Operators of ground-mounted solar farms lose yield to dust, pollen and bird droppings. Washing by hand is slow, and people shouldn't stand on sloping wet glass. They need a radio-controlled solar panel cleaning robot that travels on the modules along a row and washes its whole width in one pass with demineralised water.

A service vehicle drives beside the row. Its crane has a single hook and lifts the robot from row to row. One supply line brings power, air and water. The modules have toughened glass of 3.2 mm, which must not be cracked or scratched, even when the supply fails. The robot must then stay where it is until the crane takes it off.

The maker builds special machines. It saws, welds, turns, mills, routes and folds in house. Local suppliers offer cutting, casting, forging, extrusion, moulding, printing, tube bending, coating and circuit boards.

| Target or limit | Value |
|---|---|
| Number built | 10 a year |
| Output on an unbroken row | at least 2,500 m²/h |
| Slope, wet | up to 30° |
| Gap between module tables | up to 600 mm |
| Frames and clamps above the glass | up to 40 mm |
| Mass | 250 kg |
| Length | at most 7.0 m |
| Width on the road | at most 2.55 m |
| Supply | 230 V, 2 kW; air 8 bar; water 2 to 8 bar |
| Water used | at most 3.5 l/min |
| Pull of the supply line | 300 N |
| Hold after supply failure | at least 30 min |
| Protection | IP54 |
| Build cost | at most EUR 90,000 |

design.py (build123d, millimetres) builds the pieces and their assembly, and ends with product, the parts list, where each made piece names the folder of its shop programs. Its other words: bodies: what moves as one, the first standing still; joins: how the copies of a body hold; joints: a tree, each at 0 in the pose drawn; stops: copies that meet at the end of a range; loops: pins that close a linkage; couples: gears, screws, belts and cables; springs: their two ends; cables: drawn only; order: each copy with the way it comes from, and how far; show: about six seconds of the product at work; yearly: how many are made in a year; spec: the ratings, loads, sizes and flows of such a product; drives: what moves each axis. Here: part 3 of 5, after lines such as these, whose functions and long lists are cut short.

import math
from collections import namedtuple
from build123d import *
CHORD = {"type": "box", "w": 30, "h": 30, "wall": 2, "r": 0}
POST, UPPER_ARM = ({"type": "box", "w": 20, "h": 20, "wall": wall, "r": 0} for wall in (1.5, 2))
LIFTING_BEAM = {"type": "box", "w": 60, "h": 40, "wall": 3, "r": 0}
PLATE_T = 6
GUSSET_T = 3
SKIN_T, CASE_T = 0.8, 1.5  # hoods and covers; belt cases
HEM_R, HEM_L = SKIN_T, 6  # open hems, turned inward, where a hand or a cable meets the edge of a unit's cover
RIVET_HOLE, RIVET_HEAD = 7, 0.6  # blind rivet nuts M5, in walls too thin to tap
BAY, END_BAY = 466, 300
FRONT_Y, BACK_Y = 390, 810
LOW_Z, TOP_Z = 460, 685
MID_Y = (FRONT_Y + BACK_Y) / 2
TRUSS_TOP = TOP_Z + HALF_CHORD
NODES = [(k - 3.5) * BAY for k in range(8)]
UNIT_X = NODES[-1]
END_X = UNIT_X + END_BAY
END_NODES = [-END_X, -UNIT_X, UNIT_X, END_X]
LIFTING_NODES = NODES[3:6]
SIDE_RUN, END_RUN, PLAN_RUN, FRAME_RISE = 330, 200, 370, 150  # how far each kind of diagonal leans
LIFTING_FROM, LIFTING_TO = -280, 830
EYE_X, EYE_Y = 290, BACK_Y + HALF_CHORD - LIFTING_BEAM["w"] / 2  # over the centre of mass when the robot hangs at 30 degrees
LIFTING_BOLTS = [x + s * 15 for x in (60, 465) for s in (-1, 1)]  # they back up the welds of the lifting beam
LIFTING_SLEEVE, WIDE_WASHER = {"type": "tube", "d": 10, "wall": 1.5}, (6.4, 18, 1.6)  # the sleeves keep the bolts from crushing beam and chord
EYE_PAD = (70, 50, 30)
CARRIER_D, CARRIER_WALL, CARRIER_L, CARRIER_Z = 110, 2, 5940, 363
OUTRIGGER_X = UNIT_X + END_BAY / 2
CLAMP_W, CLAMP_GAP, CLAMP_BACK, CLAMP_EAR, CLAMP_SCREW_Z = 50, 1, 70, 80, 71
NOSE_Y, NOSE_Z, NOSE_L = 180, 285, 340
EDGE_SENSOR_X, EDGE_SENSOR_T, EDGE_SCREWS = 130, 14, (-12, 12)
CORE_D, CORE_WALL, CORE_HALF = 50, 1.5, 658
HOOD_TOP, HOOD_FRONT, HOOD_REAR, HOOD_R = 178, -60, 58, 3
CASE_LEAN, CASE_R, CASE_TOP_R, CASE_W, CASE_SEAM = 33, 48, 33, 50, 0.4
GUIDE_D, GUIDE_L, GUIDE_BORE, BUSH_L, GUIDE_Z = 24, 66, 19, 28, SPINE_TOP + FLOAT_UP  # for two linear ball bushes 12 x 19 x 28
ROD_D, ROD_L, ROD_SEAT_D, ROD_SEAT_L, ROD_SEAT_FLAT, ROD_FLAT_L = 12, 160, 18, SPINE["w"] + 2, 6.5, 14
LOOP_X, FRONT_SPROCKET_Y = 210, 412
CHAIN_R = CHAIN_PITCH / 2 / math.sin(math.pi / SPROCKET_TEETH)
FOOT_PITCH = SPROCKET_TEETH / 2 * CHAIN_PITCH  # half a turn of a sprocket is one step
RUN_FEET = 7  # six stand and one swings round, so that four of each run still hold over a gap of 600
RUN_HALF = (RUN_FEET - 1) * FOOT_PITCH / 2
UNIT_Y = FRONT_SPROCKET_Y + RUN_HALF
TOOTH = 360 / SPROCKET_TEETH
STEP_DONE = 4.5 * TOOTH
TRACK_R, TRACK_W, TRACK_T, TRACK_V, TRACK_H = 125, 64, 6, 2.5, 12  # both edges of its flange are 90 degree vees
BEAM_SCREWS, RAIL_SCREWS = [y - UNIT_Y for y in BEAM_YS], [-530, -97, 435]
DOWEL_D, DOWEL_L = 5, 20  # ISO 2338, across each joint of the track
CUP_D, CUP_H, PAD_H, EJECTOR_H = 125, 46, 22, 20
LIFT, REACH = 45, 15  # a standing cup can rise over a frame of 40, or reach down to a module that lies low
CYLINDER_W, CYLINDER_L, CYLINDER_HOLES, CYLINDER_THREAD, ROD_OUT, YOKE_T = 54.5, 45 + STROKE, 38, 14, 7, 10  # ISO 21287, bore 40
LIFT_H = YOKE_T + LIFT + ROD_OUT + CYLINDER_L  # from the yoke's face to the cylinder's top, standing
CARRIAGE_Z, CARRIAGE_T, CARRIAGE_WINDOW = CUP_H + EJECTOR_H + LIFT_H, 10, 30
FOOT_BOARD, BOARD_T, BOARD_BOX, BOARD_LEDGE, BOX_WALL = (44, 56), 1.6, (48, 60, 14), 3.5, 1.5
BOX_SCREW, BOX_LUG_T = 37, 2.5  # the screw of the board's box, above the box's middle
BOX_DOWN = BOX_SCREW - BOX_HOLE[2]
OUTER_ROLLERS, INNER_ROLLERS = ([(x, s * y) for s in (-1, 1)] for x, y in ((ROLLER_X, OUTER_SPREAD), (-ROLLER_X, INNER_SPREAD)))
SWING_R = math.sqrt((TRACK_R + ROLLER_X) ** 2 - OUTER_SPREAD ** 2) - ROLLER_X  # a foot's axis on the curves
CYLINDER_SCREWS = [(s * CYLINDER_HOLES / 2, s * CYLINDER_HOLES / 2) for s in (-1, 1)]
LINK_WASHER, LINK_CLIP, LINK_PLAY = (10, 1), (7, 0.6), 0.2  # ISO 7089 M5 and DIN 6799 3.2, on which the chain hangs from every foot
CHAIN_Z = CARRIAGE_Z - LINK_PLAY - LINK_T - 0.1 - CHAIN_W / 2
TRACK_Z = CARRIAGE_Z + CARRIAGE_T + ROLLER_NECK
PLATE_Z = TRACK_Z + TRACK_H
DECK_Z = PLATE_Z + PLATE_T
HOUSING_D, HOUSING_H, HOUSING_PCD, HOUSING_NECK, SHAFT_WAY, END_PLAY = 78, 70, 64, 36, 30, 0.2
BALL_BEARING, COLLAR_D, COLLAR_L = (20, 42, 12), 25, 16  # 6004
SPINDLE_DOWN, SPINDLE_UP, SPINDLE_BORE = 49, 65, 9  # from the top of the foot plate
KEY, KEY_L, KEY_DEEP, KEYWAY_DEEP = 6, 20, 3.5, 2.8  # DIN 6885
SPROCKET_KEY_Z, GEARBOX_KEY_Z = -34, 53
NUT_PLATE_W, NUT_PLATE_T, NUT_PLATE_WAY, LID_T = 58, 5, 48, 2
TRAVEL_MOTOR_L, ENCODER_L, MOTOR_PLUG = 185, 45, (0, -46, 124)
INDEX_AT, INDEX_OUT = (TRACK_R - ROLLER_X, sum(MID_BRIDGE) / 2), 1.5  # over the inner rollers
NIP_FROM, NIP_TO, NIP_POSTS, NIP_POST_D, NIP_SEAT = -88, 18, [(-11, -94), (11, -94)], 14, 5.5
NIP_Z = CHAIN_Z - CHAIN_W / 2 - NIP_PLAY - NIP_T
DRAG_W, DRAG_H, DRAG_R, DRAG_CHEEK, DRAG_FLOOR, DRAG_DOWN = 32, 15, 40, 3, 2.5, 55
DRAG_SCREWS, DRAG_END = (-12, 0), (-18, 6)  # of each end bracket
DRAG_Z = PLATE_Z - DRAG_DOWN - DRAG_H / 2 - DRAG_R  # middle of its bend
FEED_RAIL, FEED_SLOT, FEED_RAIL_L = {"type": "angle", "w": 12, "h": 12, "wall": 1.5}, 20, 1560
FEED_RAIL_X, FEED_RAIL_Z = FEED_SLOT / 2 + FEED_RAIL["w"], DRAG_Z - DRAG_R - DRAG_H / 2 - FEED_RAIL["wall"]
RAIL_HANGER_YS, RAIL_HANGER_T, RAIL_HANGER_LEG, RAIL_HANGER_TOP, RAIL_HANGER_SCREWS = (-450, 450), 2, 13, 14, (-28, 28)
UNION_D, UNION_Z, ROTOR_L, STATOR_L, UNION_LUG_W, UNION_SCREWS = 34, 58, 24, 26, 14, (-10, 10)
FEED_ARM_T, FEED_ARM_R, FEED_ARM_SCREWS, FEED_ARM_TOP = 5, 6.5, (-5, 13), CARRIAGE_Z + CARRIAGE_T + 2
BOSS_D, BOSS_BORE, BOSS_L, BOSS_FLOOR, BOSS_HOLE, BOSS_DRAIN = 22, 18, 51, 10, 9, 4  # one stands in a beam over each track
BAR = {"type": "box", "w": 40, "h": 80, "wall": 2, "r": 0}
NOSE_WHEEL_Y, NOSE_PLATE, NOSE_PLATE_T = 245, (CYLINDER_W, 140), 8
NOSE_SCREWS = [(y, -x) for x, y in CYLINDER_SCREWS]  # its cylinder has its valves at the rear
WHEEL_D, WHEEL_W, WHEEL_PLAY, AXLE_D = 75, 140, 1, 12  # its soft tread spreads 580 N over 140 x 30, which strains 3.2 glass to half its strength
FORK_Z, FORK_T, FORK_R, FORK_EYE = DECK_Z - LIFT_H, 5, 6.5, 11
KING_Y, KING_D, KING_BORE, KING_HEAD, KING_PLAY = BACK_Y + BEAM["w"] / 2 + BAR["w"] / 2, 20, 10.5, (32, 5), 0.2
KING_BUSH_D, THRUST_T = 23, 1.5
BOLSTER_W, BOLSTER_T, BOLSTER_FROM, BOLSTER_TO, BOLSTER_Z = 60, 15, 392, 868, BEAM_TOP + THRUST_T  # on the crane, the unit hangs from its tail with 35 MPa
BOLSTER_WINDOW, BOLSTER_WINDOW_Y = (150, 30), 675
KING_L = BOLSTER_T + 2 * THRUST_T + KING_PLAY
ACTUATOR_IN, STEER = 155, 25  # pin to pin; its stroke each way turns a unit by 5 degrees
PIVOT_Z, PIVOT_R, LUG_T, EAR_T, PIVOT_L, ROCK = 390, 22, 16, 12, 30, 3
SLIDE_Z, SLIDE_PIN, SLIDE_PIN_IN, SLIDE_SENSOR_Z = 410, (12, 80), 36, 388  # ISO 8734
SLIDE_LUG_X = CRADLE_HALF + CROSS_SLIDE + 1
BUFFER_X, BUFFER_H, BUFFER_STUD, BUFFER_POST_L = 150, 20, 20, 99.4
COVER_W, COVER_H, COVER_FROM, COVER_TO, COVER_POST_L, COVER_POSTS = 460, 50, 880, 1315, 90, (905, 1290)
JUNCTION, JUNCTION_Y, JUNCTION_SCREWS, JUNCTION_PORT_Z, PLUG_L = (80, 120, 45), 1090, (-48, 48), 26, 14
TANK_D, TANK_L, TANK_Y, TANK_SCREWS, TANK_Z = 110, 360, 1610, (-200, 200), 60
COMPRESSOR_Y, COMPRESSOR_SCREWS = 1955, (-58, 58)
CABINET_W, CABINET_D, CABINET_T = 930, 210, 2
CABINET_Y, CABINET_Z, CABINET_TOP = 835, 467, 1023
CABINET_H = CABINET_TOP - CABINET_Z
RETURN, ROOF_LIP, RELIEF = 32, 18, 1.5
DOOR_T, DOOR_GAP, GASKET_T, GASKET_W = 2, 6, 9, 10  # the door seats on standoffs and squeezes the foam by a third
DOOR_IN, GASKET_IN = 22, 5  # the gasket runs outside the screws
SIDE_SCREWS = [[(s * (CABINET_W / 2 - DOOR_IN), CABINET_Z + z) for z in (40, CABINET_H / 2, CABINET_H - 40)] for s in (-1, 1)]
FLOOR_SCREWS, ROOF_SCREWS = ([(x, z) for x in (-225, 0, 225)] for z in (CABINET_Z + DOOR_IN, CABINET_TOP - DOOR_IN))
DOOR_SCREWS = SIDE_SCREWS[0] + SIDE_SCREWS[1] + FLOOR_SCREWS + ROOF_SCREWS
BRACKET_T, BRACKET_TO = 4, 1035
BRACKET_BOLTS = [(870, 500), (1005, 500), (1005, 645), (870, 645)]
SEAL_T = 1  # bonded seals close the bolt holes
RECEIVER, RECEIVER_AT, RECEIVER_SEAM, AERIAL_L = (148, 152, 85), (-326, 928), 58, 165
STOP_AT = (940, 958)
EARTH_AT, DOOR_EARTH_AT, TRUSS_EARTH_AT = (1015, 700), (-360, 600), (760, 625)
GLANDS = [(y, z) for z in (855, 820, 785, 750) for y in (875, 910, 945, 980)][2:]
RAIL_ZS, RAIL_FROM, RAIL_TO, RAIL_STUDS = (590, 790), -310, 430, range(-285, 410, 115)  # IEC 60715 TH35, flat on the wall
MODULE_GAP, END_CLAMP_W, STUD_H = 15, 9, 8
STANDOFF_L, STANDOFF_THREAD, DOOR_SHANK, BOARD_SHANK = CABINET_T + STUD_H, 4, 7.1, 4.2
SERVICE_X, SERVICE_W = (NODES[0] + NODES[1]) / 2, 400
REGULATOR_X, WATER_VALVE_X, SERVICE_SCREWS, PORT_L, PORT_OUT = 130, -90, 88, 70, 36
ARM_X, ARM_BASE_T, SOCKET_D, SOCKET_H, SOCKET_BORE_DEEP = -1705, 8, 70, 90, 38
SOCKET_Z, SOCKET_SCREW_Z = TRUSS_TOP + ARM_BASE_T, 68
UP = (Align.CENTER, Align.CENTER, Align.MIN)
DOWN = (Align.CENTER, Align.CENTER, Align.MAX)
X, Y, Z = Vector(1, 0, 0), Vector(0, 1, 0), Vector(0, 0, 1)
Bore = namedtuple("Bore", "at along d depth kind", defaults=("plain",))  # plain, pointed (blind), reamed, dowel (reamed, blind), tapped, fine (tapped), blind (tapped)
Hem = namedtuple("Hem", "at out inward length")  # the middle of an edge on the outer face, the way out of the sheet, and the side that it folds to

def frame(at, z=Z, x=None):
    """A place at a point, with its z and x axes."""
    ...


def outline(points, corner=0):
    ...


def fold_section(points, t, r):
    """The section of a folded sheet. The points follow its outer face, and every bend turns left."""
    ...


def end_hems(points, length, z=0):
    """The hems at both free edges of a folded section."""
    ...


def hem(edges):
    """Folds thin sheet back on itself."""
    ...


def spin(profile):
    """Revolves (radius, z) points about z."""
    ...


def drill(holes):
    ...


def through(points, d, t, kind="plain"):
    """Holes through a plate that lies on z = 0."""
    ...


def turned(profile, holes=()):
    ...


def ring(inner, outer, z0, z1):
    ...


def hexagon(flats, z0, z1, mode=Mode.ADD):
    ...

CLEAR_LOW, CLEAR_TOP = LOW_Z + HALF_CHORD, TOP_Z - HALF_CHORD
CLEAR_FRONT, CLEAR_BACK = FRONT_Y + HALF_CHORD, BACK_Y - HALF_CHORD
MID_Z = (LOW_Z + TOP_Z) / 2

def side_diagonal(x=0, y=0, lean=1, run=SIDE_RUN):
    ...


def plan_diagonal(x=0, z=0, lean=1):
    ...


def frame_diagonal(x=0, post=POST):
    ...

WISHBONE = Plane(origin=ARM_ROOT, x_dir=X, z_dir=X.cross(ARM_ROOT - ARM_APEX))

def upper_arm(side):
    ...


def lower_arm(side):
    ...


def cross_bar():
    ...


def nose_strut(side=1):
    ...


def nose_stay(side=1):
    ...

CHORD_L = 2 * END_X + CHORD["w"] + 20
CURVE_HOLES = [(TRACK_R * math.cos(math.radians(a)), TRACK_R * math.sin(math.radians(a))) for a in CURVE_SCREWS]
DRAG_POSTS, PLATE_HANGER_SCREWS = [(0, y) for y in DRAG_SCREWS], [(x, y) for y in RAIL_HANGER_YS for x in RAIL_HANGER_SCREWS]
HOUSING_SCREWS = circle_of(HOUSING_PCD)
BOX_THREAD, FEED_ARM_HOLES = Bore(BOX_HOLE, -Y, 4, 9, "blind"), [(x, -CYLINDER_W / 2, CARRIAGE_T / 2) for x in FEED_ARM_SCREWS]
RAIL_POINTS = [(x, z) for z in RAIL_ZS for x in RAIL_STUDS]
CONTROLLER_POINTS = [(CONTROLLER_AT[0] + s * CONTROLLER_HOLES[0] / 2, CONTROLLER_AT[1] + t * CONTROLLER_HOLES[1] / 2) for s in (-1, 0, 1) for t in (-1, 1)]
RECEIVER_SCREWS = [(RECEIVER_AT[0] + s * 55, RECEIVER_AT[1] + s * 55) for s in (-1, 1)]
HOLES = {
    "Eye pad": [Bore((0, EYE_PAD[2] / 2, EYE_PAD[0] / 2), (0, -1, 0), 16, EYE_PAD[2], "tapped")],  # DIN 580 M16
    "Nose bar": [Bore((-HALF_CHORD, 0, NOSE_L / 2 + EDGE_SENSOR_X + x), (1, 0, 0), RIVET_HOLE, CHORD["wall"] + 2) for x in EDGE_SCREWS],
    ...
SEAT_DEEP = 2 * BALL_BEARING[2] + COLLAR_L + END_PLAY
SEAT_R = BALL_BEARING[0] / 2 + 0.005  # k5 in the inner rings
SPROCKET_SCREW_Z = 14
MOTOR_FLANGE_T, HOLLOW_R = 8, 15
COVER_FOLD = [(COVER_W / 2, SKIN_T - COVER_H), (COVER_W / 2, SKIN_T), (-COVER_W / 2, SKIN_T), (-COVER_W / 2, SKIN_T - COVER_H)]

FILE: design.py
COVER_HEMS = end_hems(COVER_FOLD, COVER_TO - COVER_FROM, -(COVER_FROM + COVER_TO) / 2) + [
    Hem(Vector(0, SKIN_T, -y), Z * s, -Y, COVER_W - 2 * HEM_L) for y, s in ((COVER_FROM, 1), (COVER_TO, -1))]  # the motors' cables and the air hose pass over these two
COVER_SCREWS = [(s * (LOOP_X - TRACK_R), y) for s in (-1, 1) for y in COVER_POSTS]


def make_track_boss():
    """Its floor is screwed down onto a track and its rim is welded into the beam's upper wall, so that the track cannot tilt under the beam."""
    r, bore, hole = BOSS_D / 2, BOSS_BORE / 2, BOSS_HOLE / 2
    return turned([(hole, 0), (r, 0), (r, BOSS_L), (bore, BOSS_L), (bore, BOSS_FLOOR), (hole, BOSS_FLOOR)], HOLES["Track boss"])


def make_unit_cover():
    """Its y is the robot's z, and its z runs forward."""
    with BuildPart() as cover:
        extrude(Pos(0, 0, -COVER_TO) * fold_section(COVER_FOLD, SKIN_T, HOOD_R), amount=COVER_TO - COVER_FROM, dir=Z)
        hem(COVER_HEMS)
        drill([Bore((x, SKIN_T, -y), -Y, 5.5, SKIN_T) for x, y in COVER_SCREWS])
    return cover.part


def make_bolster():
    """It rocks under the truss. The unit turns under it on the king pin, and slides on the flange of the front bush."""
    with BuildPart() as bolster:
        with BuildSketch():
            with Locations((0, (BOLSTER_FROM + BOLSTER_TO) / 2)):
                RectangleRounded(BOLSTER_W, BOLSTER_TO - BOLSTER_FROM, 5)
            with Locations((0, BOLSTER_WINDOW_Y)):
                SlotOverall(*BOLSTER_WINDOW, rotation=90, mode=Mode.SUBTRACT)
        extrude(amount=BOLSTER_T)
        drill(HOLES["Bolster"])
    return bolster.part


KING_R = KING_D / 2 - 0.03
KING_OUTSIDE = [(KING_R - 0.5, 0), (KING_R, 0.5), (KING_R, KING_L), (KING_HEAD[0] / 2, KING_L), (KING_HEAD[0] / 2, KING_L + KING_HEAD[1])]


def make_king_pin():
    return turned(KING_OUTSIDE + [(KING_BORE / 2, KING_L + KING_HEAD[1]), (KING_BORE / 2, 0)])


def make_king_bush():
    r, bore, length = KING_BUSH_D / 2 + 0.03, KING_D / 2 + 0.02, THRUST_T + BOLSTER_T
    return turned([(bore, 0), (15, 0), (15, THRUST_T), (r, THRUST_T), (r, length), (bore, length)])


def make_thrust_washer():
    return ring(KING_D + 0.2, 36, 0, THRUST_T)


ACTUATOR_EYE, ACTUATOR_PIN, ACTUATOR_TUBE, ACTUATOR_OFF, GEARCASE = 20, 6.4, 33, 38, (44, 14, 44)  # the gear case: width, and from and to along the axis
ACTUATOR_GLAND = Vector(-ACTUATOR_OFF - GEARCASE[0] / 2 - 10, 0, sum(GEARCASE[1:]) / 2)


def make_steering_actuator():
    """Its z runs from the rear eye to the rod's, and its pins lie along y."""
    wide, low, high = GEARCASE
    with BuildPart() as housing:
        with BuildSketch(Plane.XY.offset(low)), Locations((-ACTUATOR_OFF / 2, 0)):
            SlotCenterToCenter(ACTUATOR_OFF, wide)
        extrude(amount=high - low)
        Box(ACTUATOR_EYE, ACTUATOR_EYE, low, align=UP)
        with Locations(frame((0, 0, 0), Y)):
            Cylinder(ACTUATOR_EYE / 2, ACTUATOR_EYE)
        with Locations((0, 0, high)):
            Cylinder(ACTUATOR_TUBE / 2, ACTUATOR_IN - 18 - high, align=UP)
        with Locations((-ACTUATOR_OFF, 0, high)):
            Cylinder(17, 58, align=UP)  # motor
        with Locations(frame(ACTUATOR_GLAND, X)):
            Cylinder(5, 12, align=UP)
        drill([Bore((0, 0, high - 2), Z, ACTUATOR_EYE + 0.3, ACTUATOR_IN), Bore((0, ACTUATOR_EYE / 2, 0), -Y, ACTUATOR_PIN, ACTUATOR_EYE)])
    return housing.part


def make_steering_rod():
    """Its eye is the origin."""
    with BuildPart() as rod:
        r = ACTUATOR_EYE / 2
        spin([(0, GEARCASE[2] - ACTUATOR_IN), (r, GEARCASE[2] - ACTUATOR_IN), (r, r - 2), (r - 2, r), (0, r)])
        drill([Bore((0, r, 0), -Y, ACTUATOR_PIN, ACTUATOR_EYE)])
    return rod.part


def make_nose_plate():
    """It holds the nose wheel's cylinder ahead of the support bar."""
    with BuildPart() as plate:
        with BuildSketch(), Locations((0, (NOSE_PLATE[1] - NOSE_PLATE[0]) / 2)):
            RectangleRounded(*NOSE_PLATE, 4)
        extrude(amount=NOSE_PLATE_T)
        drill(HOLES["Nose plate"])
    return plate.part


WHEEL_DOWN, AXLE_HALF = FORK_Z - WHEEL_D / 2, WHEEL_W / 2 + WHEEL_PLAY
FORK_FOLD = [(s * (AXLE_HALF + FORK_T), z) for s, z in ((1, -WHEEL_DOWN - FORK_EYE), (1, 0), (-1, 0), (-1, -WHEEL_DOWN - FORK_EYE))]


def make_nose_fork():
    """Its x lies along the axle, and its y is the robot's z."""
    half = [(FORK_EYE, -WHEEL_DOWN - FORK_EYE), (CYLINDER_W / 2, -2 * (FORK_T + FORK_R)), (CYLINDER_W / 2, 10)]
    with BuildPart() as fork:
        extrude(fold_section(FORK_FOLD, FORK_T, FORK_R), amount=CYLINDER_W, both=True)
        extrude(frame((WHEEL_W, 0, 0), -X, Z) * outline(half + [(-x, y) for x, y in half[::-1]], 6), amount=2 * WHEEL_W, dir=-X, mode=Mode.INTERSECT)
        drill([Bore((y, 0, x), -Y, 6.6, FORK_T) for x, y in CYLINDER_SCREWS] + [Bore((-WHEEL_W, -WHEEL_DOWN, 0), X, 6.6, 2 * WHEEL_W)])
    return fork.part


def make_nose_wheel():
    r, tread = WHEEL_D / 2, WHEEL_W / 2
    half = [(AXLE_D / 2 + 0.05, tread), (r - 4, tread), (r, tread - 4)]
    return turned(half + [(x, -z) for x, z in half[::-1]])


def make_nose_axle():
    return turned([(0, -AXLE_HALF), (AXLE_D / 2, -AXLE_HALF), (AXLE_D / 2, AXLE_HALF), (0, AXLE_HALF)], [Bore(Z * s * AXLE_HALF, Z * -s, 6, 15) for s in (-1, 1)])


def make_slide_pin():
    r, length = SLIDE_PIN[0] / 2, SLIDE_PIN[1]
    return turned([(0, 0), (r - 0.5, 0), (r, 1.6), (r, length - 1.6), (r - 0.5, length), (0, length)])

TANK_PORTS = {"in": (-1, 36), "out": (-1, 10), "standby": (1, 10)}  # on its front or rear end, and above its axis


def make_air_tank():
    """It stands on two feet. Its inside is left undrawn"""
    with BuildPart() as tank:
        with Locations(frame((0, 0, TANK_Z), Y)):
            Cylinder(TANK_D / 2, TANK_L)
        fillet(tank.edges().filter_by(GeomType.CIRCLE), 30)
        for y in TANK_SCREWS:
            with Locations((0, 0.85 * y, 0)):
                Box(30, 80, 3, align=UP)
            with Locations((0, 0.7 * y, 0)):
                Box(30, 20, TANK_Z, align=UP)
        for end, z in TANK_PORTS.values():
            with Locations(frame((0, end * (TANK_L / 2 + 10), TANK_Z + z), Y * -end)):
                Cylinder(8, 30, align=UP)
        drill(through([(0, y) for y in TANK_SCREWS], 5.5, 3))
    return tank.part


COMPRESSOR_OUT, COMPRESSOR_PLUG = Vector(0, -48, TANK_Z + TANK_PORTS["standby"][1]), Vector(32, -30, 48)


def make_compressor():
    """A motor with a crankcase and an upright cylinder in front of it, on a foot."""
    with BuildPart() as compressor:
        with BuildSketch():
            RectangleRounded(BAR["w"], COMPRESSOR_SCREWS[1] - COMPRESSOR_SCREWS[0] + 14, 6)
        extrude(amount=3)
        with Locations(frame((0, -14, 28), Y)):
            Cylinder(26, 64, align=UP)
        with Locations((0, COMPRESSOR_PLUG.Y, 0)):
            Box(52, 32, 56, align=UP)
            Cylinder(15, COMPRESSOR_OUT.Z + 10, align=UP)
        for at, way in ((COMPRESSOR_OUT, Y), (COMPRESSOR_PLUG, -X)):
            with Locations(frame(at, way)):
                Cylinder(6, 10, align=UP)
        drill(through([(0, y) for y in COMPRESSOR_SCREWS], 5.5, 3))
    return compressor.part


def junction_ports(s):
    """The sockets of a junction box, with those of one side: mouth, direction, diameter."""
    x, y, z = s * (JUNCTION[0] / 2 + PLUG_L), JUNCTION[1] / 2 + PLUG_L, JUNCTION_PORT_Z
    sides = {name: (Vector(x, at, z), X * s, d) for name, at, d in (("index", 42, 12), ("union", 21, 18), ("rear", 0, 12), ("middle", -20, 14), ("front", -41, 12))}
    return {**sides, "bus": (Vector(18, -y, z), -Y, 24), "air": (Vector(0, y, z), Y, 16)}


def make_junction_box():
    with BuildPart() as box:
        with BuildSketch():
            RectangleRounded(*JUNCTION[:2], 8)
        extrude(amount=JUNCTION[2])
        for mouth, way, d in (*junction_ports(-1).values(), *junction_ports(1).values()):
            with Locations(frame(mouth, way)):
                Cylinder(d / 2, PLUG_L, align=DOWN)
        with Locations(*((0, y, JUNCTION[2]) for y in JUNCTION_SCREWS)):
            CounterBoreHole(2.75, 5, JUNCTION[2] - 5)
    return box.part


def make_buffer():
    return turned([(0, -BUFFER_STUD), (4, -BUFFER_STUD), (4, 0), (15, 0), (15, BUFFER_H), (0, BUFFER_H)])


def make_pivot_bush():
    return turned([(6.02, 0), (10, 0), (10, 1), (7.03, 1), (7.03, 12), (6.02, 12)])


def make_guide_bush():
    return ring(ROD_D + 0.02, GUIDE_BORE + 0.06, 0, BUSH_L)


def make_pivot_washer():
    return ring(10.5, 20, 0, 2)


def make_wide_washer():
    return ring(*WIDE_WASHER[:2], 0, WIDE_WASHER[2])


def shoulder_screw(length):
    """ISO 7379, 12 across the shoulder, which stands on z = 0."""
    with BuildPart() as screw:
        spin([(0, -16), (4.4, -16), (5, -15.4), (5, 0), (5.99, 0), (5.99, length), (9, length), (9, length + 9), (0, length + 9)])
        hexagon(6, length + 4, length + 9, Mode.SUBTRACT)
    return screw.part


def make_pivot_screw():
    return shoulder_screw(PIVOT_L)


def make_float_rod():
    return shoulder_screw(ROD_L)


def make_edge_sensor():
    with BuildPart() as sensor:
        with Locations((0, -12, 0)):
            Box(36, 52, EDGE_SENSOR_T, align=UP)
        with Locations(frame((0, -38, EDGE_SENSOR_T / 2), -Y)):
            Cylinder(5, 2, align=UP)  # lens
        drill(through([(x, 0) for x in EDGE_SCREWS], 5.5, EDGE_SENSOR_T))
    return sensor.part


# ================================================================ cabinet and services
BODY_FOLD = [(RETURN - CABINET_W / 2, CABINET_D), (-CABINET_W / 2, CABINET_D), (-CABINET_W / 2, 0), (CABINET_W / 2, 0), (CABINET_W / 2, CABINET_D), (CABINET_W / 2 - RETURN, CABINET_D)]
FLOOR_FOLD = [(CABINET_T, 0), (CABINET_D, 0), (CABINET_D, RETURN)]
ROOF_FOLD = [(CABINET_D, CABINET_T - RETURN), (CABINET_D, CABINET_T), (-2 * CABINET_T, CABINET_T), (-2 * CABINET_T, CABINET_T - ROOF_LIP)]


def make_cabinet_body():
    """Front and ends in one sheet, with return flanges for the door."""
    x = CABINET_W / 2
    with BuildPart() as body:
        extrude(fold_section(BODY_FOLD, CABINET_T, CABINET_T), amount=CABINET_H, dir=Z)
        front = lambda points, d: [Bore((px, 0, pz - CABINET_Z), Y, d, CABINET_T) for px, pz in points]
        end = lambda s, points, d: [Bore((s * x, py - CABINET_Y, pz - CABINET_Z), X * -s, d, CABINET_T) for py, pz in points]
        drill(front(RAIL_POINTS, 5) + front(CONTROLLER_POINTS, BOARD_SHANK) + front(RECEIVER_SCREWS, 5.5) + front([RECEIVER_AT], 16))
        drill(end(-1, GLANDS, 20.5) + end(-1, [STOP_AT], 22.3) + end(-1, [EARTH_AT], 6.6) + end(-1, BRACKET_BOLTS, 9) + end(1, BRACKET_BOLTS, 9))  # IEC 60947-5-1, 22 mm
        drill([Bore((px, CABINET_D, pz - CABINET_Z), -Y, DOOR_SHANK, CABINET_T) for px, pz in SIDE_SCREWS[0] + SIDE_SCREWS[1]])
    return body.part


def corner_tabs(half, to):
    """At the rear corners of the floor or roof, the flange makes way for the body's, and a flat tab closes the corner. Its relief is welded shut."""
    root = CABINET_D - 3 * CABINET_T
    with Locations(*((CABINET_D, 0, s * CABINET_W / 2) for s in (-1, 1))):
        Box(2 * (CABINET_D - root), 100, 2 * RETURN + 1, mode=Mode.SUBTRACT)
    inner = CABINET_W / 2 - RETURN - 0.5 + RELIEF
    with Locations(*((root, 0, s * (inner + half) / 2) for s in (-1, 1))):
        Box(to - root, CABINET_T, half - inner, align=(Align.MIN, Align.MIN, Align.CENTER))


def make_cabinet_floor():
    """Its x and y are the robot's y and z."""
    half = CABINET_W / 2 - CABINET_T
    with BuildPart() as floor:
        extrude(fold_section(FLOOR_FOLD, CABINET_T, CABINET_T), amount=half, both=True)
        corner_tabs(half, CABINET_D - CABINET_T)
        fillet([e for e in floor.edges().filter_by(Axis.Y) if abs(e.center().Z) > half - 0.1], CABINET_T + 0.5)
        drill([Bore((CABINET_D, z - CABINET_Z, x), -X, DOOR_SHANK, CABINET_T) for x, z in FLOOR_SCREWS])
    return floor.part


def make_cabinet_roof():
    with BuildPart() as roof:
        extrude(fold_section(ROOF_FOLD, CABINET_T, CABINET_T), amount=CABINET_W / 2, both=True)
        corner_tabs(CABINET_W / 2, CABINET_D)
        drill([Bore((CABINET_D, z - CABINET_TOP, x), -X, DOOR_SHANK, CABINET_T) for x, z in ROOF_SCREWS])
    return roof.part


DOOR_Z = CABINET_Z + CABINET_H / 2


def make_cabinet_door():
    """Seen from behind."""
    with BuildPart() as door:
        with BuildSketch():
            RectangleRounded(CABINET_W - 8, CABINET_H - 6, 6)
            with Locations(*((x, z - DOOR_Z) for x, z in DOOR_SCREWS)):
                Circle(2.75, mode=Mode.SUBTRACT)
            with Locations((-DOOR_EARTH_AT[0], DOOR_EARTH_AT[1] - DOOR_Z)):
                Circle(3, mode=Mode.SUBTRACT)
        extrude(amount=DOOR_T)
    return door.part


def make_door_gasket():
    w, h = CABINET_W - 2 * GASKET_IN, CABINET_H - 2 * GASKET_IN
    with BuildPart() as gasket:
        with BuildSketch():
            RectangleRounded(w, h, GASKET_W + 4)
            RectangleRounded(w - 2 * GASKET_W, h - 2 * GASKET_W, 4, mode=Mode.SUBTRACT)
        extrude(amount=GASKET_T)
    return gasket.part


def make_din_rail():
    with BuildPart() as rail:
        half = [(12.5, 1), (12.5, 7.5), (17.5, 7.5), (17.5, 6.5), (13.5, 6.5), (13.5, 0)]
        extrude(Plane.YZ.offset(RAIL_FROM) * outline(half + [(-y, z) for y, z in half[::-1]]), amount=RAIL_TO - RAIL_FROM, dir=X)
        drill(through([(x, 0) for x in RAIL_STUDS], 5.5, 1))
    return rail.part


# Units on the rails: width, height, depth.
MODULES = {"Breaker": (36, 85, 70), "Fuse strip": (72, 62, 55), "Terminal strip": (100, 60, 45), "Contactor": (45, 58, 57), "Safety relay": (23, 99, 114),
           "Drive supply": (110, 125, 150), "Control supply": (63, 125, 114), "Buffer supply": (70, 125, 150),
           "Brush driver": (45, 110, 100), "Travel driver": (45, 110, 120), "End clamp": (END_CLAMP_W, 46, 35)}


def din_module(name):
    w, h, d = MODULES[name]
    with BuildPart() as module:
        with Locations((0, 0, 4)):
            Box(w, h, d, align=UP)
        claw = [(16.9, 4), (16.9, 6.5), (17.5, 6.5), (17.5, 7.5)]
        extrude(Plane.YZ * outline(claw + [(-y, z) for y, z in claw[::-1]]), amount=w, both=True, mode=Mode.SUBTRACT)
        with Locations((0, 0, d + 4)), GridLocations(0, h, 1, 2):
            Box(w, 28, 36, mode=Mode.SUBTRACT)  # terminal steps
    return module.part


def make_breaker():
    return din_module("Breaker")


def make_fuse_strip():
    return din_module("Fuse strip")


def make_terminal_strip():
    return din_module("Terminal strip")


def make_contactor():
    return din_module("Contactor")


def make_safety_relay():
    return din_module("Safety relay")


def make_drive_supply():
    return din_module("Drive supply")


def make_control_supply():
    return din_module("Control supply")


def make_buffer_supply():
    return din_module("Buffer supply")


def make_end_clamp():
    return din_module("End clamp")


def make_brush_driver():
    return din_module("Brush driver")


def make_travel_driver():
    return din_module("Travel driver")


def make_receiver():
    w, h, d = RECEIVER
    with BuildPart() as box:
        with BuildSketch():
            RectangleRounded(w, h, 24)
        extrude(amount=d - 6)
        fillet(box.edges().group_by(Axis.Z)[-1], 5)
        with BuildSketch(Plane.XY.offset(RECEIVER_SEAM)):  # seam between its base and its cover
            RectangleRounded(w, h, 24)
            RectangleRounded(w - 3, h - 3, 22.5, mode=Mode.SUBTRACT)
        extrude(amount=2, mode=Mode.SUBTRACT)
        with Locations((-w / 2, 0, RECEIVER_SEAM / 2)):
            Box(10, 84, 30, mode=Mode.SUBTRACT)  # window of the status lamps
        add(make_receiver_gasket(), mode=Mode.SUBTRACT)
        drill([Bore((x - RECEIVER_AT[0], z - RECEIVER_AT[1], 0), Z, 5, 10) for x, z in RECEIVER_SCREWS] + [Bore((0, 0, 0), Z, 14, 10)])
    return box.part


def make_receiver_gasket():
    """Goes round the cable's hole and both screws, and is squeezed by a fifth."""
    with BuildPart() as gasket:
        with BuildSketch(Plane.XY.offset(-0.4)):
            RectangleRounded(RECEIVER[0] - 8, RECEIVER[1] - 8, 20)
            RectangleRounded(RECEIVER[0] - 18, RECEIVER[1] - 18, 15, mode=Mode.SUBTRACT)
        extrude(amount=2)
    return gasket.part


def make_receiver_lid():
    with BuildPart() as lid:
        with BuildSketch():
            RectangleRounded(RECEIVER[0] - 24, RECEIVER[1] - 22, 14)
        extrude(amount=6)
        chamfer(lid.edges().group_by(Axis.Z)[-1], 3)
    return lid.part


def make_aerial():
    return turned([(0, 0), (8, 0), (8, 22), (4, 34), (3, AERIAL_L), (0, AERIAL_L)])


def make_stop_body():
    return turned([(0, -45), (10.5, -45), (10.5, -14), (11, -14), (11, 0), (36, 0), (36, 4), (30, 14), (15, 16), (9.1, 16), (9.1, 4), (0, 4)])


def make_stop_head():
    return turned([(0, 10), (9, 10), (9, 22), (20, 22), (20, 30), (17, 36), (9, 39), (0, 40)])


def make_stop_nut():
    return ring(22, 29, 0, 6)


def make_gland():
    with BuildPart() as gland:
        spin([(0, -9), (10, -9), (10, 0), (11, 0), (11, 22), (8, 27), (0, 27)])  # M20 x 1.5
        hexagon(24, 0, 5)
        hexagon(24, 10, 20)
        Hole(6.5)
    return gland.part


def make_gland_nut():
    with BuildPart() as nut:
        hexagon(26, 0, 5)
        Hole(10)
    return nut.part


def service_unit(bowl, top):
    """A G1/2 body on a wall bracket, with a filter bowl below and a knob or coil above."""
    with BuildPart() as unit:
        Box(SERVICE_SCREWS + 16, 30, 3, align=UP)
        Box(24, 30, 12, align=UP)
        with Locations((0, 0, PORT_OUT)):
            Box(24, 40, 48)
        with Locations(frame((0, 0, PORT_OUT), Y)):
            Cylinder(top[0] / 2, top[1], align=UP)
            Cylinder(bowl[0] / 2, bowl[1], align=DOWN)
        with Locations(frame((0, 0, PORT_OUT), X)):
            Cylinder(13, PORT_L)
        drill(through([(s * SERVICE_SCREWS / 2, 0) for s in (-1, 1)], 5.5, 3))
    return unit.part


def make_air_regulator():
    return service_unit((44, 105), (34, 52))


def make_water_valve():
    return service_unit((36, 70), (30, 45))


def make_eye_bolt():
    with BuildPart() as bolt:
        spin([(0, -27), (6.8, -27), (8, -25.8), (8, 0), (17.5, 0), (17.5, 5), (4, 12), (0, 12)])
        with Locations(frame((0, 0, 30.5), Y)):
            Torus(24.5, 7)
    return bolt.part


def hexagon_standoff(length):
    with BuildPart() as standoff:
        hexagon(8, 0, length)
        Cylinder(2.5, PLATE_T - 1, align=DOWN)
        drill([Bore((0, 0, length), -Z, 5, 12)])
    return standoff.part


def make_case_standoff():
    return hexagon_standoff(CASE_W)


def make_feed_standoff():
    return hexagon_standoff(DRAG_DOWN)


def make_cover_standoff():
    return hexagon_standoff(COVER_POST_L)


def make_spring_pin():
    return ring(3, 5, -CORE_D / 2, CORE_D / 2)


# ================================================================ screws and nuts
HEADS = {"ISO4762": {4: (7, 4, 3), 5: (8.5, 5, 4), 6: (10, 6, 5), 8: (13, 8, 6), 10: (16, 10, 8)},  # across, high, key
         "ISO7380": {3: (5.7, 1.65, 2), 4: (7.6, 2.2, 2.5), 5: (9.5, 2.75, 3), 6: (10.5, 3.3, 4), 8: (14, 4.4, 5)}}
SUNK_SOCKETS = {4: (2.5, 1.5), 6: (4, 2.5)}  # ISO 10642: key, depth
NUTS = {"ISO7040 M5": (5, 8, 6.2), "ISO7040 M6": (6, 10, 7), "ISO7040 M8": (8, 13, 9.2), "ISO7040 M10": (10, 16, 11.4),  # thread, flats, height
        "ISO4032 M5": (5, 8, 4.7), "ISO4032 M8": (8, 13, 6.8)}


def make_screw(code):
    standard, size = code.split(" M")
    d, length = map(int, size.split("x"))
    r = d / 2
    tip = [(0, -length), (r - 0.5, -length), (r, 0.5 - length)]
    with BuildPart() as screw:
        if standard == "ISO4026":
            spin(tip + [(r, 0), (0, 0)])
            hexagon(r, -2, 0, Mode.SUBTRACT)
        elif standard == "ISO4017":
            spin(tip + [(r, 0), (0, 0)])
            hexagon(13, 0, 5.3)
        elif standard == "ISO10642":
            spin(tip + [(r, -0.62 * d), (1.12 * d, 0), (0, 0)])
            key, deep = SUNK_SOCKETS[d]
            hexagon(key, -deep, 0, Mode.SUBTRACT)
        else:
            across, high, key = HEADS[standard][d]
            crown = [(across / 2, high)] if standard == "ISO4762" else [(across / 2, 0.2 * high), (0.4 * across, 0.65 * high), (0.62 * key, high)]
            spin(tip + [(r, 0), (across / 2, 0), *crown, (0, high)])
            hexagon(key, 0.45 * high, high, Mode.SUBTRACT)
    return screw.part


def make_nut(code):
    d, flats, high = NUTS[code]
    with BuildPart() as nut:
        hexagon(flats, 0, high)
        Hole(d / 2)
    return nut.part


def make_rivet_nut():
    """As set, but without the collar that folds out behind the wall"""
    return turned([(2.5, -11.9), (RIVET_HOLE / 2, -11.9), (RIVET_HOLE / 2, 0), (3.95, 0), (3.95, RIVET_HEAD), (2.8, RIVET_HEAD), (2.8, -6.4), (2.5, -6.4)])


def clinch_stud(d, length):
    return turned([(0, 0), (d / 2, 0), (d / 2, length - 0.6), (d / 2 - 0.6, length), (0, length)])


def make_earth_stud():
    return clinch_stud(6, 16)


def make_rail_stud():
    return clinch_stud(5, 8)


def make_bolt_seal():
    return ring(8.7, 14, 0, SEAL_T)


def make_earth_seal():
    return ring(6.7, 11, 0, SEAL_T)


def make_door_seal():
    return ring(5.7, 10, 0, SEAL_T)


def make_board_standoff():
    """Its closed head lies flush with the sheet, so that no water passes. The hexagon that sinks into the sheet is left off"""
    floor = STANDOFF_L - STANDOFF_THREAD
    return turned([(0, 0), (BOARD_SHANK / 2, 0), (BOARD_SHANK / 2, STANDOFF_L), (1.5, STANDOFF_L), (1.5, floor), (0, floor)])


def make_door_standoff():
    return ring(5, DOOR_SHANK, 0, CABINET_T + DOOR_GAP)


# ================================================================ where each copy stands, what holds it, and when it goes in
PLACES, BODIES, JOINS, ORDER, JOINTS, COUPLES, DRIVES, SPRINGS, STOPS, CLOSURES, CABLES = {}, {"frame": []}, [], [], [], [], [], [], [], [], []


def listed(v):
    return [round(c, 4) + 0.0 for c in Vector(v)]


class Bench:
    """Pieces that are fitted one after another, in coordinates of their own. With a name, they are built aside as a group."""

    def __init__(self, name=None, place=Location(), body="frame"):
        self.name, self.place, self.body = name, place, body
        self.steps = [] if name else ORDER

    def point(self, *p):
        return listed((self.place * Pos(Vector(*p))).position)

    def way(self, v):
        return listed(Vector(self.point(v)) - self.place.position)

    def copy(self, piece, place, body=None):
        PLACES.setdefault(piece, []).append(self.place * place)
        name = f"{piece}-{len(PLACES[piece])}"
        BODIES.setdefault(body or self.body, []).append(name)
        return name

    def step(self, names, way=None, travel=60, **how):
        """way: the direction that they come from, or a list of moves from their place outward."""
        if isinstance(way, list):
            how["path"] = [self.way(move) for move in way]
        elif way is not None:
            how.update({"from": self.way(way.normalized()), "travel": travel})
        self.steps.append({"put": names, **how})

    def fit(self, piece, places, way=None, travel=60, body=None, **joins):
        """Puts one copy, or a list of them, in from a direction. weld=, press= and so on name what each is joined to."""
        names = [self.copy(piece, p, body) for p in (places if isinstance(places, list) else [places])]
        self.step(names, way, travel)
        for kind, others in joins.items():
            JOINS.extend([name, other, kind] for name in names for other in ([others] if isinstance(others, str) else others))
        return names if isinstance(places, list) else names[0]

    def unit(self, parts, way, travel=60):
        """Puts the parts of one bought unit in together: (piece, place, body)."""
        names = [self.copy(*part) for part in parts]
        self.step(names, way, travel)
        return names

    def screws(self, code, points, way, body=None, travel=None):
        """Screws whose heads bear at the points and look along the way."""
        return self.fit(f"Screw {code}", [frame(p, way) for p in points], way, travel or int(code.split("x")[1]) + 2, body)

    def take(self, other, way, travel, **how):
        ORDER.append({"group": other.name, "steps": other.steps})
        self.step([f"@{other.name}"], way, travel, **how)

    def joint(self, name, kind, on, at, axis, **more):
        JOINTS.append({"name": name, "type": kind, "on": on, "moves": name, "at": self.point(at), "axis": self.way(axis), **more})

    def at(self, p, heading, body=None):
        """A point on a cable's way."""
        return [body or self.body, self.point(p), self.way(Vector(heading).normalized())]

    def lay(self, radius, *corners, body=None):
        """The points of a cable that is tied down along these corners, and bent round them."""
        p = [Vector(c) for c in corners]
        legs = [b - a for a, b in zip(p, p[1:])]
        room = [leg.length if k in (0, len(legs) - 1) else leg.length / 2 for k, leg in enumerate(legs)]
        marks = [(p[0], legs[0])]
        for k, (a, b) in enumerate(zip(legs, legs[1:])):
            back = min(radius * math.tan(math.radians(a.get_angle(b)) / 2), room[k], room[k + 1])
            marks += [(p[k + 1] - a.normalized() * back, a), (p[k + 1] + b.normalized() * back, b)]
        marks.append((p[-1], legs[-1]))
        return [self.at(*mark, body) for k, mark in enumerate(marks) if k == 0 or (mark[0] - marks[k - 1][0]).length > 1]


def along_x(x, y, z):
    """For stock along +x and plates across it: their x and y become y and z."""
    return frame((x, y, z), X, Y)


def fit_truss(shop):
    """TIG welded in a jig, from the bottom chords up. Lugs, clamp bodies and the arm's base are warmed first, to match the thin walls."""
    def chords(z, way):
        return [shop.fit("Lifting chord" if (y, z) == (BACK_Y, TOP_Z) else "Chord", along_x(-CHORD_L / 2, y, z), way, 40) for y in (FRONT_Y, BACK_Y)]

    def deck(z, pair, lean):
        ties = {x: shop.fit("Lifting tie" if z == TOP_Z and x in LIFTING_NODES else "Tie", frame((x, CLEAR_FRONT, z), Y, X), Z, 40, weld=pair) for x in (-END_X, *NODES, END_X)}
        shop.fit("Plan diagonal", [plan_diagonal(x + BAY / 2, z, lean * (-1) ** k)[1] for k, x in enumerate(NODES[:-1])], Z, 40, weld=pair)
        return ties

    low = chords(LOW_Z, Z)
    deck(LOW_Z, low, 1)
    posts = []
    for x in (-END_X, *NODES, END_X):
        end = x in END_NODES
        pair = [shop.fit("End post" if end else "Post", Pos(x, y, CLEAR_LOW), Z, 40, weld=chord) for y, chord in zip((FRONT_Y, BACK_Y), low)]
        shop.fit("End frame diagonal" if end else "Frame diagonal", frame_diagonal(x, CHORD if end else POST)[1], X, 40, weld=pair)
        posts.append(pair)
    top = chords(TOP_Z, Z)
    JOINS.extend([post, chord, "weld"] for pair in posts for post, chord in zip(pair, top))
    plate = shop.fit("Service plate", frame((SERVICE_X, CLEAR_BACK + BRACKET_T, MID_Z), -Y, X), Y, 40, weld=[low[1], top[1]])
    for side, y, lean in ((0, FRONT_Y, -1), (1, BACK_Y, 1)):
        shop.fit("Side diagonal", [side_diagonal(x + BAY / 2, y, lean * (-1) ** k)[1] for k, x in enumerate(NODES[:-1])], Y * lean, 40, weld=[low[side], top[side]])
        shop.fit("End diagonal", [side_diagonal(s * OUTRIGGER_X, y, -lean, END_RUN)[1] for s in (-1, 1)], Y * lean, 40, weld=[low[side], top[side]])
        shop.fit("Pivot lug", frame((-UNIT_X, y + LUG_T / 2, PIVOT_Z), -Y, X), -Z, 40, weld=low[side])
        for s in (-1, 1):
            SLIDE_LUGS[s, y] = shop.fit("Slide lug", frame((UNIT_X + s * SLIDE_LUG_X, y, 0), X * s, Y * s), -Z, 40, weld=low[side])
    shop.fit("Cabinet bracket", [along_x(x, 0, 0) for x in (-CABINET_W / 2 - BRACKET_T, CABINET_W / 2)], Y, 480, weld=low + top)
    ties = deck(TOP_Z, top, -1)
    beam = shop.fit("Lifting beam", along_x(LIFTING_FROM, EYE_Y, TRUSS_TOP + LIFTING_BEAM["h"] / 2), Z, weld=[top[1]] + [ties[x] for x in LIFTING_NODES])
    shop.fit("Eye pad", along_x(EYE_X - EYE_PAD[0] / 2, EYE_Y, TRUSS_TOP + LIFTING_BEAM["h"] + EYE_PAD[2] / 2), Z, weld=beam)
    base = shop.fit("Arm base", Pos(ARM_X, MID_Y, TRUSS_TOP), Z, weld=top)
    shop.fit("Arm socket", Pos(ARM_X, MID_Y, SOCKET_Z), Z, weld=base)
    for s, fronts in ((-1, [posts[0][0], posts[1][0]]), (1, [posts[-2][0], posts[-1][0]])):
        rig = Bench(place=Pos(s * OUTRIGGER_X, 0, 0))
        struts = [rig.fit("Nose strut", nose_strut(t)[1], -Y, weld=post) for t, post in zip((-1, 1), fronts)]
        stays = rig.fit("Nose stay", [nose_stay(t)[1] for t in (-1, 1)], -Z, weld=low[0])
        rig.fit("Nose bar", frame((s * NOSE_L / 2, NOSE_Y, NOSE_Z), X * -s, Y), -Y - Z, weld=struts + stays)
        lower = [rig.fit("Lower arm", lower_arm(t)[1], -Y, weld=low[0]) for t in (-1, 1)]
        upper = [rig.fit(name, upper_arm(t)[1], -Y, weld=top[0]) for name, t in (("Left upper arm", -1), ("Right upper arm", 1))]
        rig.fit("Clamp body", along_x(-CLAMP_W / 2, 0, CARRIER_Z), -Y, weld=upper + lower)
        rig.fit("Cross bar", cross_bar()[1], WISHBONE.z_dir, weld=upper)
        on_arms = Location(WISHBONE) * Pos(0, 0, UPPER_ARM["h"] / 2)
        rig.fit("Apex gusset", on_arms, WISHBONE.z_dir, weld=upper)
        for arm, place in zip(upper, (on_arms * Pos(0, 0, GUSSET_T) * Rot(0, 180, 0), on_arms)):
            rig.fit("Corner gusset", place, WISHBONE.z_dir, weld=arm)
    for chord, y, z in zip(low + top, (FRONT_Y, BACK_Y) * 2, (LOW_Z, LOW_Z, TOP_Z, TOP_Z)):
        for s in (-1, 1):
            shop.fit("Chord plug", frame((s * CHORD_L / 2, y, z), X * s), X * s, 20, press=chord)
    shop.fit("Lifting sleeve", [Pos(x, BACK_Y, CLEAR_TOP) for x in LIFTING_BOLTS], Z, 80)
    for z, way in ((TRUSS_TOP + LIFTING_BEAM["h"], Z), (CLEAR_TOP, -Z)):
        shop.fit("Wide washer", [frame((x, BACK_Y, z), way) for x in LIFTING_BOLTS], way, 10)
    shop.screws("ISO4762 M6x90", [(x, BACK_Y, TRUSS_TOP + LIFTING_BEAM["h"] + WIDE_WASHER[2]) for x in LIFTING_BOLTS], Z)
    shop.fit("Nut ISO7040 M6", [frame((x, BACK_Y, CLEAR_TOP - WIDE_WASHER[2]), -Z) for x in LIFTING_BOLTS], -Z, 20)
    shop.fit("Eye bolt", Pos(EYE_X, EYE_Y, TRUSS_TOP + LIFTING_BEAM["h"] + EYE_PAD[2]), Z, 40)
    return low[1]


def fit_lift(bench, top, raised=0):
    """A lift cylinder. top: where it is fixed. Returns the name of its moving body."""
    lift = f"{bench.name} lift"
    cylinder = bench.unit([("Lift cylinder", Pos(top), bench.body), ("Lift rod", Pos(top + Z * (raised - LIFT_H)), lift)], -Z, 20)
    bench.joint(lift, "slide", bench.body, top - Z * CYLINDER_L, Z, range=[-REACH - raised, LIFT - raised])
    DRIVES.append({"joint": lift, "by": cylinder, "rated": 915, "peak": 1005, "speed": 200})
    return lift


def fit_board(bench, top):
    """A lift's board lies against the cylinder, and hangs on the plate above it. top: the place of the cylinder's top."""
    side = top * frame((0, CYLINDER_W / 2, -BOX_DOWN), Y, -X)
    way = Plane(side).z_dir
    box = bench.fit("Board box", side, way, 10)
    bench.screws("ISO7380 M4x10", [(side * Pos(0, BOX_SCREW, BOX_LUG_T)).position], way)
    bench.fit("Foot board", side * Pos(0, 0, BOARD_LEDGE), way, 14, glue=box)  # potted


def build_foot(name, place, body, raised, link_at, carriage="Foot carriage"):
    """One foot, raised so far off the glass."""
    foot, top, cup, pin = Bench(name, place, body), CARRIAGE_Z + CARRIAGE_T, CUP_H + raised, Pos(0, 0, CARRIAGE_Z - LINK_PLAY) * link_at
    plate = foot.fit(carriage, Pos(0, 0, CARRIAGE_Z))
    link = foot.fit("Attachment link", pin, [-link_at.position, Z * -16], rests=plate)  # its washer lies on the carriage, and carries the chain
    lift = fit_lift(foot, Z * CARRIAGE_Z, raised)
    foot.screws("ISO10642 M6x20", [(x, y, top) for x, y in CYLINDER_SCREWS], Z)
    fit_board(foot, Pos(0, 0, CARRIAGE_Z))
    foot.fit("Track roller", [Pos(x, y, top) for x, y in OUTER_ROLLERS], Z, 12)
    foot.fit("Eccentric roller", [Pos(x, y, top) for x, y in INNER_ROLLERS], Z, 12)
    foot.fit("Ejector", Pos(0, 0, cup), -Z, 14, lift)
    fitting, rubber = foot.unit([("Cup fitting", Pos(0, 0, cup), lift), ("Suction cup", Pos(0, 0, cup), lift)], -Z, 14)
    JOINS.append([rubber, fitting, "glue"])  # vulcanised on by its maker
    return foot, link


def key_at(y, z):
    return frame((BALL_BEARING[0] / 2 - KEY_DEEP, y, z), X, Z)


def build_spindle(loop, name, y, hand, driven=False):
    """A sprocket shaft with its two sealed 6004 bearings, in their housing."""
    spindle = Bench(name, loop.place * Pos(0, y, DECK_Z), loop.body)
    shaft = spindle.fit("Sprocket shaft", Location(), body=name)
    outer = []
    for z, way in ((0, -Z), (BALL_BEARING[2] + COLLAR_L, Z)):
        rings = spindle.unit([("Bearing inner ring", Pos(0, 0, z), name), ("Bearing outer ring", Pos(0, 0, z), loop.body)], way, 75)
        JOINS.append([rings[0], shaft, "press"])
        outer.append(rings[1])
    if driven:
        spindle.fit("Sprocket key", key_at(0, GEARBOX_KEY_Z), X, 10, name)
    spindle.fit("Bearing housing", Location(), Z, 75, press=outer)
    loop.take(spindle, Z, SPINDLE_DOWN + 5)
    loop.joint(name, "hinge", loop.body, (0, y, DECK_Z + SEAT_DEEP / 2), Z * hand)


def fit_feed(loop, foot):
    """The union stays within 2.5 of the loop's middle line all the way round, and on the curves it stands on a sprocket's axis."""
    rails, floor = Bench(f"{loop.name} feed rails", loop.place, loop.body), DRAG_R + DRAG_H / 2 - DRAG_FLOOR
    hangers = rails.fit("Rail hanger", [along_x(0, y, PLATE_Z) for y in RAIL_HANGER_YS])
    for s in (-1, 1):
        rails.fit("Feed rail", frame((s * FEED_RAIL_X, -s * FEED_RAIL_L / 2, FEED_RAIL_Z), Y * s, X * -s), -Z, 20, weld=hangers)
    loop.take(rails, -Z, 160)
    loop.screws("ISO7380 M5x8", [(x, y, PLATE_Z - RAIL_HANGER_T) for x, y in PLATE_HANGER_SCREWS], -Z, travel=160)
    loop.fit("Feed standoff", [frame((x, y, PLATE_Z), -Z) for x, y in DRAG_POSTS], -Z, 30)
    on_foot = loop.place.inverse() * foot.place
    line = Bench(f"{loop.name} feed line", loop.place, loop.body)
    line.unit([("Union stator", Pos(0, RUN_HALF, UNION_Z), loop.body), ("Union rotor", on_foot * Pos(-SWING_R, 0, UNION_Z), foot.body)], None)
    line.fit("Cable chain", Pos(0, 0, DRAG_Z), Z, 20)
    line.screws("ISO7380 M5x8", [(0, RUN_HALF + y, DRAG_Z - floor) for y in DRAG_SCREWS], Z, travel=105)
    loop.take(line, Y, RUN_HALF + 200)
    loop.screws("ISO7380 M5x8", [(0, y, DRAG_Z + floor) for y in DRAG_SCREWS], -Z, travel=110)
    behind = -Plane(on_foot).y_dir
    loop.fit("Feed arm", on_foot * along_x(0, 0, 0), behind, 40, foot.body)
    loop.screws("ISO4762 M5x12", [(on_foot * Pos(x, y - FEED_ARM_T, CARRIAGE_Z + z)).position for x, y, z in FEED_ARM_HOLES], behind, foot.body)
    loop.screws("ISO10642 M4x12", [(on_foot * Pos(x - SWING_R, 0, UNION_Z - FEED_ARM_T)).position for x in UNION_SCREWS], -Z, foot.body)

def build_loop(name, x, hand, body):
    """A foot plate with its chain and fourteen feet. hand is +1 where the run that stands on the glass lies toward +x."""
    loop = Bench(name, Pos(x, UNIT_Y, 0), body)
    drive, idler, motor_z = f"{name} drive", f"{name} idler", DECK_Z + HOUSING_H
    ends = {s: Location((0, s * RUN_HALF), 90 - 90 * s) for s in (-1, 1)}  # each with its y pointing out of the loop
    loop.fit("Foot plate", Pos(0, 0, PLATE_Z))
    build_spindle(loop, drive, RUN_HALF, hand, driven=True)
    motor = loop.unit([("Travel motor", Pos(0, RUN_HALF, motor_z), body), ("Travel motor shaft", Pos(0, RUN_HALF, motor_z), drive),
                       ("Travel brake", Pos(0, RUN_HALF, motor_z + TRAVEL_MOTOR_L), body)], Z, 35)
    loop.fit("Nut plate", ends[1] * Pos(0, 0, PLATE_Z - NUT_PLATE_T), -Z, 55)
    loop.screws("ISO4762 M6x90", [(px, RUN_HALF + py, motor_z + MOTOR_FLANGE_T) for px, py in HOUSING_SCREWS], Z)
    build_spindle(loop, idler, -RUN_HALF, hand)
    loop.fit("Housing lid", Pos(0, -RUN_HALF, motor_z), Z, 10)
    loop.fit("Nut plate", ends[-1] * Pos(0, 0, PLATE_Z - NUT_PLATE_T), -Z, 55)
    loop.screws("ISO4762 M6x90", [(px, py - RUN_HALF, motor_z + LID_T) for px, py in HOUSING_SCREWS], Z)
    sprockets = []
    for shaft, y in ((drive, RUN_HALF), (idler, -RUN_HALF)):
        loop.fit("Sprocket key", key_at(y, DECK_Z + SPROCKET_KEY_Z), X, 10, shaft)
        sprockets.append(loop.fit("Sprocket", Pos(0, y, CHAIN_Z), -Z, 40, shaft))
        loop.fit("Screw ISO4026 M6x16", frame((0, y + SEAT_R + 16, CHAIN_Z + SPROCKET_SCREW_Z), Y), Y, 18, shaft)
    for s, end in ends.items():
        loop.fit("Chain guard", end * Pos(0, 0, NIP_Z), -Y * s, 180)
        loop.screws("ISO7380 M5x10", [(end * Pos(x, y, PLATE_Z - NUT_PLATE_T - NIP_SEAT)).position for x, y in NIP_POSTS], -Z, travel=55)
    chain = loop.copy("Chain", Pos(0, 0, CHAIN_Z))
    COUPLES.append({"follows": idler, "drive": drive, "ratio": 1, "between": sprockets[::-1], "belt": chain})
    loop.fit("Index sensor", Pos(*INDEX_AT, DECK_Z), Z, 14)
    # Half a turn of the sprockets is one step: on each side six feet slide along the run, and the seventh swings round to
    # the other run. Then each foot stands where the one ahead of it stood, and the same step repeats without end.
    feet, links, curves = [], {}, []
    for onward, side, end in ((1, "outer", "rear"), (-1, "inner", "front")):
        track_x, facing, centre = onward * hand * TRACK_R, 90 - 90 * onward * hand, Y * onward * RUN_HALF
        slides, swings = f"{name} {side} run", f"{name} {end} turn"
        loop.joint(slides, "slide", body, (track_x, 0, TRACK_Z + TRACK_T / 2), Y * onward)
        loop.joint(swings, "hinge", body, centre + Z * (TRACK_Z + TRACK_T / 2), Z * hand)
        run = Bench(f"{name} {side} track", loop.place, body)
        run.fit("Load rail" if onward > 0 else "Straight track", Location((track_x, 0, TRACK_Z), 90))
        for k in range(RUN_FEET - 1):
            y = (k + STEP_DONE / 180) * FOOT_PITCH - RUN_HALF
            place = loop.place * Location((track_x, onward * y, 0), facing)
            foot, links[side] = build_foot(f"{name} foot {len(feet) + 1}", place, slides, 0 if onward > 0 else LIFT, Pos(CHAIN_R - TRACK_R, 0))
            run.take(foot, Y * onward, round(RUN_HALF - y + 70))
            feet.append(foot)
        loop.take(run, [Y * onward * 55, X * onward * hand * 110], None)  # its first pin slides into a guard
        loop.screws("ISO4762 M6x16", [(track_x, y, DECK_Z) for y in RAIL_SCREWS], Z)
        curve = Bench(f"{name} {end} curve", loop.place, body)
        track = curve.fit("Curved track", Location(centre + Z * TRACK_Z, 90 - 90 * onward))
        place = loop.place * Location(centre, hand * STEP_DONE) * Location((onward * hand * SWING_R, 0, 0), facing)
        foot, links[end] = build_foot(f"{name} foot {len(feet) + 1}", place, swings, LIFT, Location((CHAIN_R - SWING_R, 0), TOOTH / 2), "Feed carriage" if onward > 0 else "Foot carriage")
        curve.take(foot, -Y * onward, 80, turn={"at": loop.point(centre), "axis": loop.way(Z * hand), "angle": -STEP_DONE - 20})
        curve.fit("Track dowel", [frame(centre + (t * TRACK_R, onward * DOWEL_L / 2, TRACK_Z + TRACK_H / 2), -Y * onward) for t in (-1, 1)], -Y * onward, 14, press=track)
        feet.append(foot)
        curves.append((curve, onward))
    for curve, s in curves:
        loop.take(curve, Y * s, 200)
        loop.fit("End cover", ends[s] * Pos(0, 0, DECK_Z), Y * s, 115)
        loop.screws("ISO4762 M6x16", [(px, s * (RUN_HALF + py), DECK_Z + SKIN_T) for px, py in CURVE_HOLES], Z)
    for side in ("outer", "inner"):
        COUPLES.append({"follows": f"{name} {side} run", "drive": drive, "ratio": FOOT_PITCH / 180, "between": [links[side], sprockets[0]], "belt": chain})
    COUPLES.append({"follows": f"{name} rear turn", "drive": drive, "ratio": 1, "between": [links["rear"], sprockets[0]], "belt": chain})
    COUPLES.append({"follows": f"{name} front turn", "drive": f"{name} rear turn", "ratio": 1, "between": [links["front"], links["rear"]], "belt": chain})
    loop.step([chain], in_place="wound")
    fit_feed(loop, feet[RUN_FEET - 1])
    DRIVES.append({"joint": drive, "by": motor[:2], "rated": 20, "peak": 30, "speed": 92, "brake": True})
    LOOPS.append((loop, hand, feet))
    return loop


def fit_sensor(bench, place, wall):
    """An edge sensor on two rivet nuts."""
    way = Plane(place).z_dir
    bench.fit("Rivet nut", [place * Pos(x, 0) for x in EDGE_SCREWS], way, 14, crimp=wall)
    bench.fit("Edge sensor", place * Pos(0, 0, RIVET_HEAD), way, 10)
    bench.screws("ISO4762 M5x30", [(place * Pos(x, 0, RIVET_HEAD + EDGE_SENSOR_T)).position for x in EDGE_SCREWS], way)


def fit_nose_wheel(unit):
    """It reaches the next table, and carries the robot's front, while the front feet are over a gap."""
    nose, wheel = Bench(f"{unit.name} nose", unit.place * Location((0, NOSE_WHEEL_Y, 0), -90), unit.body), f"{unit.name} nose wheel"
    lift = fit_lift(nose, Z * DECK_Z)
    nose.fit("Nose fork", along_x(0, 0, FORK_Z), -Z, 20, lift)
    nose.screws("ISO4762 M6x16", [(x, y, FORK_Z - FORK_T) for x, y in CYLINDER_SCREWS], -Z, lift)
    nose.unit([("Nose axle", frame(Z * WHEEL_D / 2, Y), lift), ("Nose wheel", frame(Z * WHEEL_D / 2, Y), wheel)], -Z, 50)
    for s in (-1, 1):
        nose.screws("ISO7380 M6x16", [(0, s * (AXLE_HALF + FORK_T), WHEEL_D / 2)], Y * s, lift)
    nose.joint(wheel, "hinge", lift, Z * WHEEL_D / 2, Y)
    unit.take(nose, -Z, 100)
    unit.screws("ISO4762 M6x20", [(x, NOSE_WHEEL_Y + y, DECK_Z + NOSE_PLATE_T) for x, y in NOSE_SCREWS], Z)
    fit_board(unit, Location((0, NOSE_WHEEL_Y, DECK_Z), -90))
    return nose
